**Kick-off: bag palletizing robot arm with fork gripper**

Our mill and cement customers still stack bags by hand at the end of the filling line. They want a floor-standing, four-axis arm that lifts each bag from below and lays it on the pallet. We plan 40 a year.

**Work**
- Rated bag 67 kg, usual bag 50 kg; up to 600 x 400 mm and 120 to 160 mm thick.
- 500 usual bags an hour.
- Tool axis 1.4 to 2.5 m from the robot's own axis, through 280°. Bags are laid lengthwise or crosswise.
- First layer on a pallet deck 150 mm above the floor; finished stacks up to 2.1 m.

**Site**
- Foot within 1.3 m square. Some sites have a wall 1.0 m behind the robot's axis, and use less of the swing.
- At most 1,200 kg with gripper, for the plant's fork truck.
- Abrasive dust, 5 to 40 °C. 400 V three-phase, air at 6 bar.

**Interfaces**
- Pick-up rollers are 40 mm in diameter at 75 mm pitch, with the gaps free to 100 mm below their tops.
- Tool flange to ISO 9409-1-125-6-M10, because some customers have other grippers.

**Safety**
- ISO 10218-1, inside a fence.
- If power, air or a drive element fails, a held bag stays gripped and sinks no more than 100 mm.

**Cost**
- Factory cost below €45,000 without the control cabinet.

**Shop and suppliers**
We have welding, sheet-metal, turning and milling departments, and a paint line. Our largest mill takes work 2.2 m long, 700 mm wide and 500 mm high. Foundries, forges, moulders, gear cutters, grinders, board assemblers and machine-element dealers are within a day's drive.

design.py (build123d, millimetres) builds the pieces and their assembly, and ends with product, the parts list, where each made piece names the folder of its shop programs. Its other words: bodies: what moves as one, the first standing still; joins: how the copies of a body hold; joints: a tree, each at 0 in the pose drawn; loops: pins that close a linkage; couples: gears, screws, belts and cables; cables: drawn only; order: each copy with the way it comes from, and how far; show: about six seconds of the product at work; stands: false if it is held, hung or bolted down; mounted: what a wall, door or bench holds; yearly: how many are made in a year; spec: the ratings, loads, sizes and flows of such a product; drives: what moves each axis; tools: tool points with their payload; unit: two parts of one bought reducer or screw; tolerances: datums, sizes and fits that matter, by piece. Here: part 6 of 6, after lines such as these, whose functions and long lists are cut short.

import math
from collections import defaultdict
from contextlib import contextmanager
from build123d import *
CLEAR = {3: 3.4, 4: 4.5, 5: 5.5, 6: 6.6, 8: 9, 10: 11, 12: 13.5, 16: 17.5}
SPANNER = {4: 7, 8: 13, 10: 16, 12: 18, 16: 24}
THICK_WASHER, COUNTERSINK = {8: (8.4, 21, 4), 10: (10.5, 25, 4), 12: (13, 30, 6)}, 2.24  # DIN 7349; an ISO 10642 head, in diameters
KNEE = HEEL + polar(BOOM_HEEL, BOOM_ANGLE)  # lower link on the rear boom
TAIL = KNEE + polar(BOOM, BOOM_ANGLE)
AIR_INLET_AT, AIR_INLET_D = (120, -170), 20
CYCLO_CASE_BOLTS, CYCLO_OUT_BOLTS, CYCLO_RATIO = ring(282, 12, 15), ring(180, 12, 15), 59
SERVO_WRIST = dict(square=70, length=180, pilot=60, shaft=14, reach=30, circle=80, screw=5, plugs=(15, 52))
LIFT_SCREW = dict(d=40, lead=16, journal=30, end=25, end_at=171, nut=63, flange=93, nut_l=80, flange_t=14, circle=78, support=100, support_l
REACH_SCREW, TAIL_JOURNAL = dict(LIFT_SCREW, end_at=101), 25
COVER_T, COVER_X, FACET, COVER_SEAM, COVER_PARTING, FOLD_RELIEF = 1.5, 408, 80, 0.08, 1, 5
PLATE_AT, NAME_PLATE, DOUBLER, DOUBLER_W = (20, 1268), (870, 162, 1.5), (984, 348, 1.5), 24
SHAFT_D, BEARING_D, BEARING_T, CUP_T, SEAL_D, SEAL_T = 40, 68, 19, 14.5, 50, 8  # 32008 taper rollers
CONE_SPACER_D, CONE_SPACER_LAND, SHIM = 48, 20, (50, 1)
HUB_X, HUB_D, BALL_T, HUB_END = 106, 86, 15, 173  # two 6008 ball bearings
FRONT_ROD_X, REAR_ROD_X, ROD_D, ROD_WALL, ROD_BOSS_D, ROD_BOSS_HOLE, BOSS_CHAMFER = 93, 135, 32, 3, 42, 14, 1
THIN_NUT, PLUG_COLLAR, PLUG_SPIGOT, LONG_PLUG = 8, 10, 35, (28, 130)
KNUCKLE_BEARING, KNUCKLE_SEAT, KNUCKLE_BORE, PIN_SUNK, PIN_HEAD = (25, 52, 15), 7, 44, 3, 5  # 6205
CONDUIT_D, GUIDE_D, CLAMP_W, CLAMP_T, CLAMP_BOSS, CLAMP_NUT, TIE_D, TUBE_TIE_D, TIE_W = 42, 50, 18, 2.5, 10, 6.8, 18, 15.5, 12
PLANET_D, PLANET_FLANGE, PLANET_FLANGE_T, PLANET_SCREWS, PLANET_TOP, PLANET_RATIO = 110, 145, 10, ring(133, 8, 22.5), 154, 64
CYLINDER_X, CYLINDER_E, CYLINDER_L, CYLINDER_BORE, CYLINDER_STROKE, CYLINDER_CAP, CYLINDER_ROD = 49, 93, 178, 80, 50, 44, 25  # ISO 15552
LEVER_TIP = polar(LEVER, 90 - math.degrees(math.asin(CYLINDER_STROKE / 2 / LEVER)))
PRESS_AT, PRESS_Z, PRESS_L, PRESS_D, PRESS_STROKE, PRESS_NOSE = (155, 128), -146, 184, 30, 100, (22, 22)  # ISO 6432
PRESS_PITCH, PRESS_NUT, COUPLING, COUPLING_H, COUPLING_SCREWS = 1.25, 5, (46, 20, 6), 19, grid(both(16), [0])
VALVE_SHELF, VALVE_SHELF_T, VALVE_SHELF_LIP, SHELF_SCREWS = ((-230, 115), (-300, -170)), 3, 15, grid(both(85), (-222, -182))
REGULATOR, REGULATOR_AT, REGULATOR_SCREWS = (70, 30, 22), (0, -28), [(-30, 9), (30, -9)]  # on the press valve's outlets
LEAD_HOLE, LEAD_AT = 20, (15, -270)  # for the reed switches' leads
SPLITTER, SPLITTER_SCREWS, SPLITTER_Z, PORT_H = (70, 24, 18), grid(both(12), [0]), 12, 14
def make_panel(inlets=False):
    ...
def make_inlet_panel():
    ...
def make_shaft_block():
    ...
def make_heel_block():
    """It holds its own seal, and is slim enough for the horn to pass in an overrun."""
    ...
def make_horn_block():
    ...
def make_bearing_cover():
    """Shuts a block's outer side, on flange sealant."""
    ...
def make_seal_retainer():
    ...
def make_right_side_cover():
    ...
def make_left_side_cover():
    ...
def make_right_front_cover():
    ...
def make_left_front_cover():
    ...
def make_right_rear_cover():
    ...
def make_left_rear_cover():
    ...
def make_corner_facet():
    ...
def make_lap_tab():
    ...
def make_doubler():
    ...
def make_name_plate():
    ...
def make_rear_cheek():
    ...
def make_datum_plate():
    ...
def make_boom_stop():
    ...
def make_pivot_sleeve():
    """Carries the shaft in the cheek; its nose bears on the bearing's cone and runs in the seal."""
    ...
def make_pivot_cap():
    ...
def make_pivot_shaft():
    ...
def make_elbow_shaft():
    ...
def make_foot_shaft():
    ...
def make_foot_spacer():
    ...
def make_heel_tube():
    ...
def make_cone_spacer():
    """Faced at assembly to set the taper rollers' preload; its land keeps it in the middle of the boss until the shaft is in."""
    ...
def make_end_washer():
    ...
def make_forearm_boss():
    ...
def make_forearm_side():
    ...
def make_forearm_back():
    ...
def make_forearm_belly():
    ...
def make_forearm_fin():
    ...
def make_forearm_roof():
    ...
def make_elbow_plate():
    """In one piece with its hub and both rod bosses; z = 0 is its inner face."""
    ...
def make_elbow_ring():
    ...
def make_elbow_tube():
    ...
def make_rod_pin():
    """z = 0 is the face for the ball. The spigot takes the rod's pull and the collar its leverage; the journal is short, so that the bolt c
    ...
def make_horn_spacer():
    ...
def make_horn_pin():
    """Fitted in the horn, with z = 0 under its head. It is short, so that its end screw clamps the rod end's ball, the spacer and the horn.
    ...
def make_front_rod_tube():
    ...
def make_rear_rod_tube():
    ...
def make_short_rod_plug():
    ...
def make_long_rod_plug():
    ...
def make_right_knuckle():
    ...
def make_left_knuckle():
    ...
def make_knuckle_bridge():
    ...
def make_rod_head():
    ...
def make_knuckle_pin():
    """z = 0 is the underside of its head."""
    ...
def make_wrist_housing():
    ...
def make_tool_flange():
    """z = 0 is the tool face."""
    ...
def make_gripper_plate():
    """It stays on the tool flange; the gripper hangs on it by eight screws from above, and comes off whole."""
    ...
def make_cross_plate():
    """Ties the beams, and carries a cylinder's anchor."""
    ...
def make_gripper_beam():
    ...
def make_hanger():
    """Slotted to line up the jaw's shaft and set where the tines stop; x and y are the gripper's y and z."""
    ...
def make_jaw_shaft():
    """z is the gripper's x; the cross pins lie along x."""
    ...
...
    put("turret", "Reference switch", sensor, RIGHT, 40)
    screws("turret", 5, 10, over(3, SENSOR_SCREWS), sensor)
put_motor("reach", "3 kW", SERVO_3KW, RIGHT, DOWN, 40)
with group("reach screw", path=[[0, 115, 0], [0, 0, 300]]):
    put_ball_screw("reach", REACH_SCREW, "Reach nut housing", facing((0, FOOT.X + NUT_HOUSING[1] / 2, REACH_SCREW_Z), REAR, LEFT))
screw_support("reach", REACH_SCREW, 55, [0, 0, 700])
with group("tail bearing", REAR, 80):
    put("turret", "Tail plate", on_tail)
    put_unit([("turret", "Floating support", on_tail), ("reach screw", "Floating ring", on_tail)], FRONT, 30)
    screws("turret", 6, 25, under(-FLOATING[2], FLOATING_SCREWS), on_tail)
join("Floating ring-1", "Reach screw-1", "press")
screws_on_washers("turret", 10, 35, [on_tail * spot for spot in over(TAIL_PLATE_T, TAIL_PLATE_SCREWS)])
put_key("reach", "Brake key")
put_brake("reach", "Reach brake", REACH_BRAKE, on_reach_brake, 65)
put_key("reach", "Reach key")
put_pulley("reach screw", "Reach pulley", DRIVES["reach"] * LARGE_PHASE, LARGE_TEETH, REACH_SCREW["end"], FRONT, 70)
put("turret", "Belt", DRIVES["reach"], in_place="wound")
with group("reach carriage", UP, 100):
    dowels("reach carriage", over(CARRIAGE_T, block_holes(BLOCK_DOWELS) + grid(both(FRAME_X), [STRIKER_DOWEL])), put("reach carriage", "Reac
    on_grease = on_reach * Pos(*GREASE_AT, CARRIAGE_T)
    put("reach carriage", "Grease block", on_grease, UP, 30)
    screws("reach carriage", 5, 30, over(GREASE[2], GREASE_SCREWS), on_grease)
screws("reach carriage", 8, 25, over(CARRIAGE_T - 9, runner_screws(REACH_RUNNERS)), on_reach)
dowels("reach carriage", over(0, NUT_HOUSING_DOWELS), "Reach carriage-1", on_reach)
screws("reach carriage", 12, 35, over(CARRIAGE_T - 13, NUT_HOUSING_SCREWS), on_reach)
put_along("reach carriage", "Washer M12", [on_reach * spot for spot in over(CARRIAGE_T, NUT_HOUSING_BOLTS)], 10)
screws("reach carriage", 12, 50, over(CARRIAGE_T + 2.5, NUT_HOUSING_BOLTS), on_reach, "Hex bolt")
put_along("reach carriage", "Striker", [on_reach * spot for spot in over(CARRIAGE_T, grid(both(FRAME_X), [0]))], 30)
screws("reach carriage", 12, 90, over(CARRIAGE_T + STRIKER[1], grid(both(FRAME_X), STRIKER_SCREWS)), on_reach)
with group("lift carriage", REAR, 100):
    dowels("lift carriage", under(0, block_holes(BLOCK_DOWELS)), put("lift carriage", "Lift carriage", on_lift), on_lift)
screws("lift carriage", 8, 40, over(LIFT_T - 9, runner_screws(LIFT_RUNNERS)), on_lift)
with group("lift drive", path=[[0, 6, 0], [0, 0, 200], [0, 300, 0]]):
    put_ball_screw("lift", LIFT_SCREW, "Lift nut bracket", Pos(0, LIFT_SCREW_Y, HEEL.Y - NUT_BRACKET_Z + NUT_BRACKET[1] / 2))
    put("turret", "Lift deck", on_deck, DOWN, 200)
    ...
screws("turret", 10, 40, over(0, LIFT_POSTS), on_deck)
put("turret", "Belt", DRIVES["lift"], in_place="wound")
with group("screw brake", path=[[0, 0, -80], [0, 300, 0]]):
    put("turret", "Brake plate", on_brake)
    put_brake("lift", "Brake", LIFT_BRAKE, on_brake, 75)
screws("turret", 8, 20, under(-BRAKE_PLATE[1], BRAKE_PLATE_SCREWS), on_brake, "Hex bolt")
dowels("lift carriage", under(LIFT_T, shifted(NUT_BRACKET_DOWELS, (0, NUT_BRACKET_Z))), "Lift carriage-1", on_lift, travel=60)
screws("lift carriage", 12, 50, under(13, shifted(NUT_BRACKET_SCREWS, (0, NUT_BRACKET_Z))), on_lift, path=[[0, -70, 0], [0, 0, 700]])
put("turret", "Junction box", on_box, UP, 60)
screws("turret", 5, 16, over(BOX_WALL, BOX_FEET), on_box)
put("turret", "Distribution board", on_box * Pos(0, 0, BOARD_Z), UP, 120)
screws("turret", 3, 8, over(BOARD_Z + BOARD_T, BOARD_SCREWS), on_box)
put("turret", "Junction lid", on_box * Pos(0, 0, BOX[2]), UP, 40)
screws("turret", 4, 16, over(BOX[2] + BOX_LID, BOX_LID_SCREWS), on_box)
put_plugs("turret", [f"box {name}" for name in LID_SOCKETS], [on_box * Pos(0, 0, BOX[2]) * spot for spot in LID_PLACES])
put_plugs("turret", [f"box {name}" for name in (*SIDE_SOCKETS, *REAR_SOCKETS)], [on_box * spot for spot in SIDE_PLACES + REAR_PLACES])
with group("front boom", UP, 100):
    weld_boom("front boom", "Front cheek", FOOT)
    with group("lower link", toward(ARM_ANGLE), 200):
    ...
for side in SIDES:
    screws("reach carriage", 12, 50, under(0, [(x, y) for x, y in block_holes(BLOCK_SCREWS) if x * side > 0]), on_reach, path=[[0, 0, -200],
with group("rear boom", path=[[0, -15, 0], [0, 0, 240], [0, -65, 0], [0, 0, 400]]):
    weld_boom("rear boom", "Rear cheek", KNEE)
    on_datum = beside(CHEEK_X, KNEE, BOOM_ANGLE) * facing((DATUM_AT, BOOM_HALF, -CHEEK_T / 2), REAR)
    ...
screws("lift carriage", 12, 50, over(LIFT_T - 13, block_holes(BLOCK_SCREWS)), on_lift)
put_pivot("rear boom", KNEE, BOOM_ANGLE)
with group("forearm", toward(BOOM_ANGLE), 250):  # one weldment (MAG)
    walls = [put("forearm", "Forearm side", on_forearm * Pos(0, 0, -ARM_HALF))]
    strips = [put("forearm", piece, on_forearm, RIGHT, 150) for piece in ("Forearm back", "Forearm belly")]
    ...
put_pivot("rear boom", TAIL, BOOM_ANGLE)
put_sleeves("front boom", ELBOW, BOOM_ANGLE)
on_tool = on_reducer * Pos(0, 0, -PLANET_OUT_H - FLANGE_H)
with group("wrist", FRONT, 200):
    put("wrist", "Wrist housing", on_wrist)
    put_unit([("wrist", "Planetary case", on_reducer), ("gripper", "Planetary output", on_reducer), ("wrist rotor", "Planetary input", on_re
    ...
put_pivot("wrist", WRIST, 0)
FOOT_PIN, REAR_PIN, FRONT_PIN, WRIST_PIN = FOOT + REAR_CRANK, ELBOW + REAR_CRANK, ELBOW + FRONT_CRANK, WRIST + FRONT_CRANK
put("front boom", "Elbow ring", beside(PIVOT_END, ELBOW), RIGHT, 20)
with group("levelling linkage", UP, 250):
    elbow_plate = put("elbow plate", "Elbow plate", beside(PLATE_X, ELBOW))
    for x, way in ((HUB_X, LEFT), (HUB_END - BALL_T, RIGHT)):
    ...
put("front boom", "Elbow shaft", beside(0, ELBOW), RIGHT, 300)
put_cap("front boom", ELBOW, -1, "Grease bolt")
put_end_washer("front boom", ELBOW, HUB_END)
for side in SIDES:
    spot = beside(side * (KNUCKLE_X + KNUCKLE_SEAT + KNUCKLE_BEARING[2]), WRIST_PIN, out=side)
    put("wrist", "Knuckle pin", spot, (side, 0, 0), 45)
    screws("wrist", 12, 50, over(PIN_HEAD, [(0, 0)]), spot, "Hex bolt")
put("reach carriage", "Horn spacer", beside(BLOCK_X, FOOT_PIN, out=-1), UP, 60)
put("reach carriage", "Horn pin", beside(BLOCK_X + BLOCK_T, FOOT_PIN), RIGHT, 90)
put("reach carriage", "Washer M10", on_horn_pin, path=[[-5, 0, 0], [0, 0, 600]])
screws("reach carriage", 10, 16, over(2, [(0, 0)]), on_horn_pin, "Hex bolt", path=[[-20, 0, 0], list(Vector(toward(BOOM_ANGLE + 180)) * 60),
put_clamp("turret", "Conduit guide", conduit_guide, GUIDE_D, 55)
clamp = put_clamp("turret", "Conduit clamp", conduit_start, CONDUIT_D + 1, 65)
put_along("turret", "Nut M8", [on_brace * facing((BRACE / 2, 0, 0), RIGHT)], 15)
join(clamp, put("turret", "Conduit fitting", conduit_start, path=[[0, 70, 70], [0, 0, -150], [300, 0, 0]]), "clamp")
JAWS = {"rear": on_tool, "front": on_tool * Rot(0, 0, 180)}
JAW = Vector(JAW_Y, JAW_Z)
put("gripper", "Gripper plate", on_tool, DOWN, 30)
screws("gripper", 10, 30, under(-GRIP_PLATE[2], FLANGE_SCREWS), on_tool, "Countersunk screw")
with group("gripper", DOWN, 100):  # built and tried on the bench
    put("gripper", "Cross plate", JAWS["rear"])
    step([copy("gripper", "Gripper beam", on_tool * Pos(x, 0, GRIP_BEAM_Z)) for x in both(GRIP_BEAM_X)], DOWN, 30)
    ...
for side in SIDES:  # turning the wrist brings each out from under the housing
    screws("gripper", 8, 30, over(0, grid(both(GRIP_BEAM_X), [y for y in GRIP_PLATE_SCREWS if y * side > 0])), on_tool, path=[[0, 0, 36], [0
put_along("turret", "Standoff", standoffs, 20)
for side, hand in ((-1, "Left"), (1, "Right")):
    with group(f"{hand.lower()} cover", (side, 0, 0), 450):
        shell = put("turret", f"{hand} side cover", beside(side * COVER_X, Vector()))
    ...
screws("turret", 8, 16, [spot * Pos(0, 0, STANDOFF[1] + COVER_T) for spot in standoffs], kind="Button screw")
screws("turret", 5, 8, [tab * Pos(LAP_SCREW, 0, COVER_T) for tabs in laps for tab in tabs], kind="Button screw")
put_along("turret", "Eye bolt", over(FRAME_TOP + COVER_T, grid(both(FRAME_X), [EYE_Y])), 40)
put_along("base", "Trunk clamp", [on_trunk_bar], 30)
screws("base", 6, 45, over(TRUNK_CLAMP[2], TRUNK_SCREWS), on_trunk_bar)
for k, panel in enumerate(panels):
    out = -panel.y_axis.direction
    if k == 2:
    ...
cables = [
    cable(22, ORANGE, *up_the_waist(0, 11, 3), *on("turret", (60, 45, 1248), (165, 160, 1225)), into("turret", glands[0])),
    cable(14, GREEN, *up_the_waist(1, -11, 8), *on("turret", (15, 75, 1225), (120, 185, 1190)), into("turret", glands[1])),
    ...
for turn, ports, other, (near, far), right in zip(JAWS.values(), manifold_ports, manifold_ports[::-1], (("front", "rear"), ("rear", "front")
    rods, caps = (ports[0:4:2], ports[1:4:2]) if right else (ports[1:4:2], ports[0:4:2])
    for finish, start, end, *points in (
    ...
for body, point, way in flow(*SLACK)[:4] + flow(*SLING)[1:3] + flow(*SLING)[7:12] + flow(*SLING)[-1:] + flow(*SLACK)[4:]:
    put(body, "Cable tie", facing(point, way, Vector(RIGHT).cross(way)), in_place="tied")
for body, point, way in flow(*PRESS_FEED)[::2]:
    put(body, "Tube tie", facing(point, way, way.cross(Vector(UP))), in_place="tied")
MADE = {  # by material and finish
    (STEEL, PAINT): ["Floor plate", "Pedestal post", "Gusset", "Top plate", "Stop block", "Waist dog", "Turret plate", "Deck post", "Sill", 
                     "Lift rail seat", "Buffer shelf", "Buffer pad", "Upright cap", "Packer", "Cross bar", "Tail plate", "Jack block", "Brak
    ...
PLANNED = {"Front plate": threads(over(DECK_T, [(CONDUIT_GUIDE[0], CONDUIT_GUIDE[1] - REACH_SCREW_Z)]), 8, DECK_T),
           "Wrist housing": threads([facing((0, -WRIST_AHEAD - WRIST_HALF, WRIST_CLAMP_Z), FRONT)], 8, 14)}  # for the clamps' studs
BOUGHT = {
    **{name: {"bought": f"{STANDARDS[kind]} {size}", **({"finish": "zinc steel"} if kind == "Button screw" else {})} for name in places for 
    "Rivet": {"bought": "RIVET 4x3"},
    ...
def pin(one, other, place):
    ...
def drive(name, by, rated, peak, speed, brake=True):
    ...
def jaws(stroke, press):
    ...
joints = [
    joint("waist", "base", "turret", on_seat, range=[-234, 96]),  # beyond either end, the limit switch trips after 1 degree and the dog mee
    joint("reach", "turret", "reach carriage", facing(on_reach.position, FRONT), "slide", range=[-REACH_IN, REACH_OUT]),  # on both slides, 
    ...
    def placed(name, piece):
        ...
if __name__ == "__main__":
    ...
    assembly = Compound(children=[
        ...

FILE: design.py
        *placed("Bearing cone", make_bearing_cone()),  # Bearing cone
        *placed("Shaft seal", make_shaft_seal()),  # Shaft seal
        *placed("Cone spacer", make_cone_spacer()),  # Cone spacer
        *placed("Pivot sleeve", make_pivot_sleeve()),  # Pivot sleeve
        *placed("Foot shaft", make_foot_shaft()),  # Foot shaft
        *placed("Foot spacer", make_foot_spacer()),  # Foot spacer
        *placed("Shim ring", make_ring(SHAFT_D, *SHIM)),  # Shim ring
        *placed("Horn block", make_horn_block()),  # Horn block
        *placed("Seal retainer", make_seal_retainer()),  # Seal retainer
        *placed("End washer", make_end_washer()),  # End washer
        *placed("Shaft block", make_shaft_block()),  # Shaft block
        *placed("Heel block", make_heel_block()),  # Heel block
        *placed("Bearing cover", make_bearing_cover()),  # Bearing cover
        *placed("Grease nipple", make_grease_nipple_nipple()),  # Grease nipple
        *placed("Rear cheek", make_rear_cheek()),  # Rear cheek
        *placed("Boom stop", make_boom_stop()),  # Boom stop
        *placed("Datum plate", make_datum_plate()),  # Datum plate
        *placed("Heel tube", make_heel_tube()),  # Heel tube
        *placed("Pivot shaft", make_pivot_shaft()),  # Pivot shaft
        *placed("Pivot cap", make_pivot_cap()),  # Pivot cap
        *placed("Forearm side", make_forearm_side()),  # Forearm side
        *placed("Forearm back", make_forearm_back()),  # Forearm back
        *placed("Forearm belly", make_forearm_belly()),  # Forearm belly
        *placed("Forearm fin", make_forearm_fin()),  # Forearm fin
        *placed("Forearm roof", make_forearm_roof()),  # Forearm roof
        *placed("Forearm boss", make_forearm_boss()),  # Forearm boss
        *placed("Wrist housing", make_wrist_housing()),  # Wrist housing
        *placed("Planetary case", make_planetary_case()),  # Planetary case
        *placed("Planetary output", make_planetary_output()),  # Planetary output
        *placed("Planetary input", make_planetary_input()),  # Planetary input
        *placed("Wrist servo case", make_servo_case(SERVO_WRIST, CLEAR[5])),  # Wrist servo case
        *placed("Wrist servo rotor", make_servo_rotor(SERVO_WRIST)),  # Wrist servo rotor
        *placed("Wrist switch", make_block_switch()),  # Wrist switch
        *placed("Tool flange", make_tool_flange()),  # Tool flange
        *placed("Nut M8", make_nut(8, SPANNER[8], CLAMP_NUT)),  # Nut M8
        *placed("Rod clamp", make_pipe_clamp(ROD_D)),  # Rod clamp
        *placed("Elbow ring", make_elbow_ring()),  # Elbow ring
        *placed("Elbow plate", make_elbow_plate()),  # Elbow plate
        *placed("Rod pin", make_rod_pin()),  # Rod pin
        *placed("Elbow bearing outer", make_ball_bearing(SHAFT_D, BEARING_D, BALL_T, outer=True)),  # Elbow bearing outer
        *placed("Elbow bearing inner", make_ball_bearing(SHAFT_D, BEARING_D, BALL_T, outer=False)),  # Elbow bearing inner
        *placed("Elbow tube", make_elbow_tube()),  # Elbow tube
        *placed("Rear rod tube", make_rear_rod_tube()),  # Rear rod tube
        *placed("Long rod plug", make_long_rod_plug()),  # Long rod plug
        *placed("Thin nut M16", make_nut(16, SPANNER[16], THIN_NUT)),  # Thin nut M16
        *placed("Rod end eye", make_rod_end_eye()),  # Rod end eye
        *placed("Rod end ball", make_rod_end_ball()),  # Rod end ball
        *placed("Front rod tube", make_front_rod_tube()),  # Front rod tube
        *placed("Short rod plug", make_short_rod_plug()),  # Short rod plug
        *placed("Conduit clamp", make_pipe_clamp(CONDUIT_D + 1)),  # Conduit clamp
        *placed("Conduit fitting", make_conduit_fitting()),  # Conduit fitting
        *placed("Knuckle bridge", make_knuckle_bridge()),  # Knuckle bridge
        *placed("Rod head", make_rod_head()),  # Rod head
        *placed("Right knuckle", make_right_knuckle()),  # Right knuckle
        *placed("Knuckle bearing outer", make_ball_bearing(*KNUCKLE_BEARING, outer=True)),  # Knuckle bearing outer
        *placed("Knuckle bearing inner", make_ball_bearing(*KNUCKLE_BEARING, outer=False)),  # Knuckle bearing inner
        *placed("Left knuckle", make_left_knuckle()),  # Left knuckle
        *placed("Elbow shaft", make_elbow_shaft()),  # Elbow shaft
        *placed("Knuckle pin", make_knuckle_pin()),  # Knuckle pin
        *placed("Horn spacer", make_horn_spacer()),  # Horn spacer
        *placed("Horn pin", make_horn_pin()),  # Horn pin
        *placed("Washer M10", make_ring(10.5, 20, 2)),  # Washer M10
        *placed("Conduit guide", make_pipe_clamp(GUIDE_D)),  # Conduit guide
        *placed("Gripper plate", make_gripper_plate()),  # Gripper plate
        *placed("Cross plate", make_cross_plate()),  # Cross plate
        *placed("Gripper beam", make_gripper_beam()),  # Gripper beam
        *placed("Air manifold", make_block_unit(SPLITTER, SPLITTER_SCREWS, CLEAR[5], SPLITTER_PORTS)),  # Air manifold
        *placed("End manifold", make_block_unit(SPLITTER, SPLITTER_SCREWS, CLEAR[5], SPLITTER_PORTS[:6])),  # End manifold
        *placed("Jaw shaft", make_jaw_shaft()),  # Jaw shaft
        *placed("Jaw lever", make_jaw_lever()),  # Jaw lever
        *placed("Spring pin", make_spring_pin()),  # Spring pin
        *placed("Jaw cylinder", make_jaw_cylinder()),  # Jaw cylinder
        *placed("Jaw piston", make_jaw_piston()),  # Jaw piston
        *placed("Check valve", make_check_valve()),  # Check valve
        *placed("Shoulder screw", make_shoulder_screw()),  # Shoulder screw
        *placed("Cylinder anchor", make_cylinder_anchor()),  # Cylinder anchor
        *placed("Hanger", make_hanger()),  # Hanger
        *placed("Flange bearing housing", make_flange_bearing_housing()),  # Flange bearing housing
        *placed("Flange bearing ring", make_flange_bearing_ring()),  # Flange bearing ring
        *placed("Washer M12", make_ring(13, 24, 2.5)),  # Washer M12
        *placed("Press foot", make_press_foot()),  # Press foot
        *placed("Swing arm", make_swing_arm()),  # Swing arm
        *placed("Tine bar", make_tine_bar()),  # Tine bar
        *placed("Tine", make_tine()),  # Tine
        *placed("Press cylinder", make_press_cylinder()),  # Press cylinder
        *placed("Press rod", make_press_rod()),  # Press rod
        *placed("Nose nut", make_nut(PRESS_NOSE[0], 27, 8)),  # Nose nut
        *placed("Thin nut M10x1.25", make_nut(10, SPANNER[10], PRESS_NUT)),  # Thin nut M10x1.25
        *placed("Rod coupling", make_rod_coupling()),  # Rod coupling
        *placed("Press bar", make_press_bar()),  # Press bar
        *placed("Valve shelf", make_valve_shelf()),  # Valve shelf
        *placed("Lead bush", make_edge_bush(LEAD_HOLE, 2 * VALVE_SHELF_T)),  # Lead bush
        *placed("Valve island", make_valve_island()),  # Valve island
        *placed("Press regulator", make_block_unit(REGULATOR, REGULATOR_SCREWS, CLEAR[4], REGULATOR_PORTS)),  # Press regulator
        *placed("Sensor box", make_io_box()),  # Sensor box
        *placed("Nut M4", make_nut(4, SPANNER[4], 3.2)),  # Nut M4
        *placed("Standoff", make_standoff()),  # Standoff
        *placed("Left side cover", make_left_side_cover()),  # Left side cover
        *placed("Right side cover", make_right_side_cover()),  # Right side cover
        *placed("Left front cover", make_left_front_cover()),  # Left front cover
        *placed("Left rear cover", make_left_rear_cover()),  # Left rear cover
        *placed("Corner facet", make_corner_facet()),  # Corner facet
        *placed("Lap tab", make_lap_tab()),  # Lap tab
        *placed("Doubler", make_doubler()),  # Doubler
        *placed("Name plate", make_name_plate()),  # Name plate
        *placed("Rivet", make_rivet(COVER_T + NAME_PLATE[2])),  # Rivet
        *placed("Right front cover", make_right_front_cover()),  # Right front cover
        *placed("Right rear cover", make_right_rear_cover()),  # Right rear cover
        *placed("Eye bolt", make_eye_bolt()),  # Eye bolt
        *placed("Trunk clamp", make_trunk_clamp()),  # Trunk clamp
        *placed("Panel", make_panel()),  # Panel
        *placed("Inlet panel", make_inlet_panel()),  # Inlet panel
        *placed("Inlet", make_inlet()),  # Inlet
        *placed("Air inlet", make_air_inlet()),  # Air inlet
        *placed("Air inlet nut", make_nut(AIR_INLET_D, 24, 5)),  # Air inlet nut
        *placed("Cable tie", make_cable_tie(TIE_D)),  # Cable tie
        *placed("Tube tie", make_cable_tie(TUBE_TIE_D)),  # Tube tie
        *placed("Thick washer M8", make_ring(*THICK_WASHER[8])),  # Thick washer M8
        *placed("Thick washer M10", make_ring(*THICK_WASHER[10])),  # Thick washer M10
        *placed("Thick washer M12", make_ring(*THICK_WASHER[12])),  # Thick washer M12
        *placed("Dowel 10x24", make_dowel(10, 24)),  # Dowel 10x24
        *placed("Button screw M5x8", make_button_screw(5, 8)),  # Button screw M5x8
        *placed("Button screw M5x30", make_button_screw(5, 30)),  # Button screw M5x30
        *placed("Button screw M6x8", make_button_screw(6, 8)),  # Button screw M6x8
        *placed("Button screw M6x16", make_button_screw(6, 16)),  # Button screw M6x16
        *placed("Button screw M8x16", make_button_screw(8, 16)),  # Button screw M8x16
        *placed("Button screw M8x20", make_button_screw(8, 20)),  # Button screw M8x20
        *placed("Button screw M8x30", make_button_screw(8, 30)),  # Button screw M8x30
        *placed("Cap screw M3x8", make_cap_screw(3, 8)),  # Cap screw M3x8
        *placed("Cap screw M4x12", make_cap_screw(4, 12)),  # Cap screw M4x12
        *placed("Cap screw M4x16", make_cap_screw(4, 16)),  # Cap screw M4x16
        *placed("Cap screw M4x30", make_cap_screw(4, 30)),  # Cap screw M4x30
        *placed("Cap screw M5x10", make_cap_screw(5, 10)),  # Cap screw M5x10
        *placed("Cap screw M5x12", make_cap_screw(5, 12)),  # Cap screw M5x12
        *placed("Cap screw M5x16", make_cap_screw(5, 16)),  # Cap screw M5x16
        *placed("Cap screw M5x20", make_cap_screw(5, 20)),  # Cap screw M5x20
        *placed("Cap screw M5x30", make_cap_screw(5, 30)),  # Cap screw M5x30
        *placed("Cap screw M6x12", make_cap_screw(6, 12)),  # Cap screw M6x12
        *placed("Cap screw M6x16", make_cap_screw(6, 16)),  # Cap screw M6x16
        *placed("Cap screw M6x20", make_cap_screw(6, 20)),  # Cap screw M6x20
        *placed("Cap screw M6x25", make_cap_screw(6, 25)),  # Cap screw M6x25
        *placed("Cap screw M6x35", make_cap_screw(6, 35)),  # Cap screw M6x35
        *placed("Cap screw M6x40", make_cap_screw(6, 40)),  # Cap screw M6x40
        *placed("Cap screw M6x45", make_cap_screw(6, 45)),  # Cap screw M6x45
        *placed("Cap screw M6x50", make_cap_screw(6, 50)),  # Cap screw M6x50
        *placed("Cap screw M6x65", make_cap_screw(6, 65)),  # Cap screw M6x65
        *placed("Cap screw M8x20", make_cap_screw(8, 20)),  # Cap screw M8x20
        *placed("Cap screw M8x25", make_cap_screw(8, 25)),  # Cap screw M8x25
        *placed("Cap screw M8x30", make_cap_screw(8, 30)),  # Cap screw M8x30
        *placed("Cap screw M8x40", make_cap_screw(8, 40)),  # Cap screw M8x40
        *placed("Cap screw M8x50", make_cap_screw(8, 50)),  # Cap screw M8x50
        *placed("Cap screw M8x55", make_cap_screw(8, 55)),  # Cap screw M8x55
        *placed("Cap screw M8x75", make_cap_screw(8, 75)),  # Cap screw M8x75
        *placed("Cap screw M10x35", make_cap_screw(10, 35)),  # Cap screw M10x35
        *placed("Cap screw M10x40", make_cap_screw(10, 40)),  # Cap screw M10x40
        *placed("Cap screw M12x35", make_cap_screw(12, 35)),  # Cap screw M12x35
        *placed("Cap screw M12x50", make_cap_screw(12, 50)),  # Cap screw M12x50
        *placed("Cap screw M12x60", make_cap_screw(12, 60)),  # Cap screw M12x60
        *placed("Cap screw M12x70", make_cap_screw(12, 70)),  # Cap screw M12x70
        *placed("Cap screw M12x80", make_cap_screw(12, 80)),  # Cap screw M12x80
        *placed("Cap screw M12x90", make_cap_screw(12, 90)),  # Cap screw M12x90
        *placed("Cap screw M12x110", make_cap_screw(12, 110)),  # Cap screw M12x110
        *placed("Cap screw M16x50", make_cap_screw(16, 50)),  # Cap screw M16x50
        *placed("Cap screw M16x90", make_cap_screw(16, 90)),  # Cap screw M16x90
        *placed("Countersunk screw M8x30", make_countersunk_screw(8, 30)),  # Countersunk screw M8x30
        *placed("Countersunk screw M10x30", make_countersunk_screw(10, 30)),  # Countersunk screw M10x30
        *placed("Grease bolt M12x35", make_grease_bolt(12, 35)),  # Grease bolt M12x35
        *placed("Hex bolt M8x20", make_hex_bolt(8, 20)),  # Hex bolt M8x20
        *placed("Hex bolt M8x35", make_hex_bolt(8, 35)),  # Hex bolt M8x35
        *placed("Hex bolt M10x16", make_hex_bolt(10, 16)),  # Hex bolt M10x16
        *placed("Hex bolt M10x55", make_hex_bolt(10, 55)),  # Hex bolt M10x55
        *placed("Hex bolt M12x30", make_hex_bolt(12, 30)),  # Hex bolt M12x30
        *placed("Hex bolt M12x35", make_hex_bolt(12, 35)),  # Hex bolt M12x35
        *placed("Hex bolt M12x40", make_hex_bolt(12, 40)),  # Hex bolt M12x40
        *placed("Hex bolt M12x50", make_hex_bolt(12, 50)),  # Hex bolt M12x50
        *placed("Set screw M6x6", make_set_screw(6, 6)),  # Set screw M6x6
        *placed("Set screw M6x12", make_set_screw(6, 12)),  # Set screw M6x12
        *placed("Stud M8x25", make_stud(8, 25)),  # Stud M8x25
        *placed("Stud M8x40", make_stud(8, 40)),  # Stud M8x40
        *placed("Stud M8x55", make_stud(8, 55)),  # Stud M8x55
        *placed("Stud M8x65", make_stud(8, 65)),  # Stud M8x65
        *placed("Stud M8x85", make_stud(8, 85)),  # Stud M8x85
        *placed("Stud M16x55", make_stud(16, 55)),  # Stud M16x55
    ])

product = {
    "name": "Four-axis bag palletizing robot with fork gripper",
    "yearly": 40,
    "pieces": {**{name: {"folder": name.lower().replace(" ", "_"), "material": material, "finish": finish, **({"threads": PLANNED[name]} if name in PLANNED else {})}
                  for (material, finish), names in MADE.items() for name in names}, **BOUGHT},

    "bodies": dict(bodies),
    "joins": joins,
    "joints": joints,
    "loops": [
        pin("lower link", "rear boom", beside(0, KNEE)),
        pin("forearm", "rear boom", beside(0, TAIL)),
        pin("rear rod", "elbow plate", beside(REAR_ROD_X, REAR_PIN)),
        pin("front rod", "wrist", beside(0, WRIST_PIN)),
        *[pin(f"{name} piston", f"{name} jaw", frame * beside(CYLINDER_X, JAW + LEVER_TIP)) for name, frame in JAWS.items()],
    ],
    "couples": [
        {"follows": "waist input", "drive": "waist", "ratio": CYCLO_RATIO, "between": ["Cycloid input-1", "Cycloid output-1"], "unit": True},
        {"follows": "reach screw", "drive": "reach", "ratio": -360 / REACH_SCREW["lead"], "between": ["Reach screw-1", "Reach nut-1"], "unit": True},
        {"follows": "lift screw", "drive": "lift", "ratio": -360 / LIFT_SCREW["lead"], "between": ["Lift screw-1", "Lift nut-1"], "unit": True},
        {"follows": "wrist rotor", "drive": "wrist", "ratio": PLANET_RATIO, "between": ["Planetary input-1", "Planetary output-1"], "unit": True},
        {"follows": "waist rotor", "drive": "waist input", "between": ["Motor pulley 24-1", "Waist pulley-1"], "belt": "Belt-1"},
        {"follows": "reach rotor", "drive": "reach screw", "between": ["Motor pulley 24-2", "Reach pulley-1"], "belt": "Belt-2"},
        {"follows": "lift rotor", "drive": "lift screw", "between": ["Motor pulley 35-1", "Lift pulley-1"], "belt": "Belt-3"},
    ],
    # The controller's safety monitor checks each axis's braking ramp toward the ends of its range. It reads the motor's encoder and, behind the belt, the large pulley's teeth.
    #   If the two part by three teeth the belt has failed, and the second brake sets: a bag that was held still sinks about 70.
    # The slides' buffers take a run at 400 mm/s with the rated bag, rotors and gravity included: 1000 J at either end of the reach, 1520 J lowering (1250 needed), 760 J raising (520).
    # The two outer corners of the field are shut off: past CORNER_REACH and outside CORNER_LIFT at once, two corner switches in parallel open the stop circuit.
    #   The boom buffer lies beyond them, and takes 1300 J before the cheeks can touch.
    # The waist's stop only ends a jog: its ring takes 25 J, or 10 degrees a second loaded at full reach, and its steel holds the drive's peak torque (11 kN) five times over.
    #   A swing (up to 3.0 kJ, with the empty gripper at full speed) is stopped by the monitored ramp, and after a fault by the motor's brake and the 2950 N m of the second brake.
    "drives": [
        drive("waist", ["Servo 5 kW case-1", "Servo 5 kW rotor-1"], 1500, 3600, 150),  # 580 bags an hour ask 1300 N m r.m.s.; the peak is the reducer's
        drive("reach", ["Servo 3 kW case-1", "Servo 3 kW rotor-1"], 6700, 20000, 400),  # a swing pulls with 17 kN at most; at a mean 8.6 kN, its support bearing lasts 36,000 hours
        drive("lift", ["Servo 6 kW case-1", "Servo 6 kW rotor-1"], 13400, 24000, 400),  # at a mean 7.6 kN, its support bearing lasts over 20,000 hours
        drive("wrist", ["Wrist servo case-1", "Wrist servo rotor-1"], 140, 300, 280),
        # A jaw is held shut with 213 N m. The rated bag and the press bar take 38 at rest, which leaves 1.2 g across the jaws (1.7 g with a 50 kg bag).
        # Along the jaws only friction holds the bag, with 500 N or 0.75 g. The controller keeps a loaded swing within half of both at every angle of the wrist: at full reach, 83 degrees
        #   a second with the jaws opening outward and 66 with their ends outward. The waist's full speed is for the empty gripper alone.
        *[drive(f"{name} grip", [f"Jaw cylinder-{k}", f"Jaw piston-{k}"], 3016, 3016, 300, False) for k, name in enumerate(JAWS, 1)],
        *[drive(f"{name} press", [f"Press cylinder-{2 * k}", f"Press rod-{2 * k}"], 147, 495, 300, False) for k, name in enumerate(JAWS, 1)],
    ],
    "tools": [{"on": "Tool flange-1", "at": list(on_tool.position), "payload_kg": 67}],  # with the 40 kg gripper, 107 kg at the flange
    # Supply: the controller's cabinet (left out) holds the mains fuses, the amplifiers, the 24 V supply and the two-channel stop circuit. Its buttons, the fence doors,
    #   the limit and corner switches and the safety monitor make a category 1 stop: the amplifiers brake to rest and hold, all seven brakes set, and then a timed safety relay drops
    #   the contactors and the 24 V brake rail, which is the brakes' second way off. The sensor rail stays on. The bistable valves and the check valves keep the jaws as they are.
    #   Its cables end at the two Han 24 B inlets in the pedestal's rear panel, and are clamped to the pedestal before they twist. The robot works inside that fence; its slot is open to a hand.
    # Earth: a core of the power trunk and of each motor cable, and a 6 mm2 green-yellow wire each to the pedestal and to the turret.
    # 400 V servo rail, from the four amplifiers through the 22 mm power trunk (40 A contacts) to the junction box, and on by M23 power plugs:
    #   waist, 5 kW: 10 A rated, 24 A peak, and reach, 3 kW: 6 A rated, 18 A peak, each by a 12 mm orange cable (4 x 2.5 mm2 and a brake pair)
    #   lift, 6 kW: 12 A rated, 26 A peak, by a 14 mm orange cable (4 x 4 mm2 and a brake pair)
    #   wrist, 0.75 kW: 1.6 A rated, 5 A peak, by a 12 mm orange cable (4 x 1.5 mm2 and a brake pair) through the conduit
    # 5 V encoder rail, 0.2 A each, from the amplifiers through the 14 mm signal trunk; an 8 mm green cable with M23 signal plugs to each absolute encoder.
    # 24 V brake rail, switched, 8.9 A on a 12 A fuse, through the signal trunk to the distribution board, whose seven transistor outputs release the four motor brakes
    #   (0.8, 0.8, 1 and 0.4 A, by the orange cables' pairs) and the second brakes of lift, reach and waist (2.1, 1.7 and 1.9 A, 6 mm grey cables, L-coded M12).
    #   Each coil is quenched against 37 V, so that its brake sets at once; its 100 V transistor then sees 65. A sense line from each output shows the controller a shorted one.
    #   A 1 A fuse on this rail feeds the valves' coils (0.2 A, 8 mm grey cable, A-coded M12).
    # 24 V sensor rail, always on, 0.3 A, by cores of its own in the signal trunk to the board's second inlet, and on by A-coded M12 plugs. All signals go to the controller's inputs.
    #   One 1 A fuse feeds the turret's sensors (5 mm grey, twin leads for pairs): the waist's zero and limit switches, the slides' four limit and three corner switches,
    #   which are all on while they are clear, and the three belt sensors. Another feeds the arm's: the wrist's zero switch (5 mm grey), the valve island's pressure switch
    #   and the gripper's sensor box (8 mm grey), from which a 4 mm lead goes to the reed switches of each jaw cylinder.
    # Air, 6 bar: a 10 mm blue tube from the pedestal's union to the valve island. Each jaw has a valve and two 8 mm tubes. A check valve in its cylinder's cap
    #   keeps it shut if the supply or a tube fails, and is opened by a 4 mm pilot from the rod end. The third valve works all four press cylinders through the
    #   two manifolds, their caps at the regulator's 1.5 bar. At the cylinders, blue tubes go to the rod ends (open, lift), black to the caps (shut, press).
    # Grease: 4 mm lines from three nipples on the reach carriage to each rail's runners and to the nut. The lift's are greased at their own nipples.
    #   Each bearing block and link hub has a nipple, and the forearm's three pivots are greased through their shafts' end bolts.
    #   The pivots' seals face outward: old grease leaves under their lips, and dust stays out.
    "cables": cables,
    "order": order,
    "show": [
        {"move": {"waist": 0, "reach": -70, "lift": -90, "wrist": 0, **jaws(-CYLINDER_STROKE, PRESS_STROKE)}, "seconds": 1},
        {"move": {"lift": -125}, "seconds": 0.4},
        {"move": jaws(0, 0), "seconds": 0.5},
        {"move": {"lift": 110, "reach": -110, "waist": -40}, "seconds": 1.2},
        {"move": {"lift": 30, "reach": 30, "waist": -100, "wrist": 90}, "seconds": 1.2},
        {"move": jaws(-CYLINDER_STROKE, 0), "seconds": 0.4},
        {"move": {"waist": 0, "reach": 0, "lift": 0, "wrist": 0, **jaws(0, 0)}, "seconds": 1.5},
    ],
    "spec": {"grams": 900000, "volts": 400, "watts": 14750},
    # Pieces that meet on two dowels are bolted up, drilled and reamed together, and marked as a pair before they are coated
    "tolerances": {"together": [["Top plate", "Turntable seat"], *[["Reach carriage", mate] for mate in ("Reach nut housing", "Shaft block", "Horn block")],
                                *[["Lift carriage", mate] for mate in ("Lift nut bracket", "Heel block")]]},
    "stands": False,
    "mounted": ["Floor plate-1"],
}
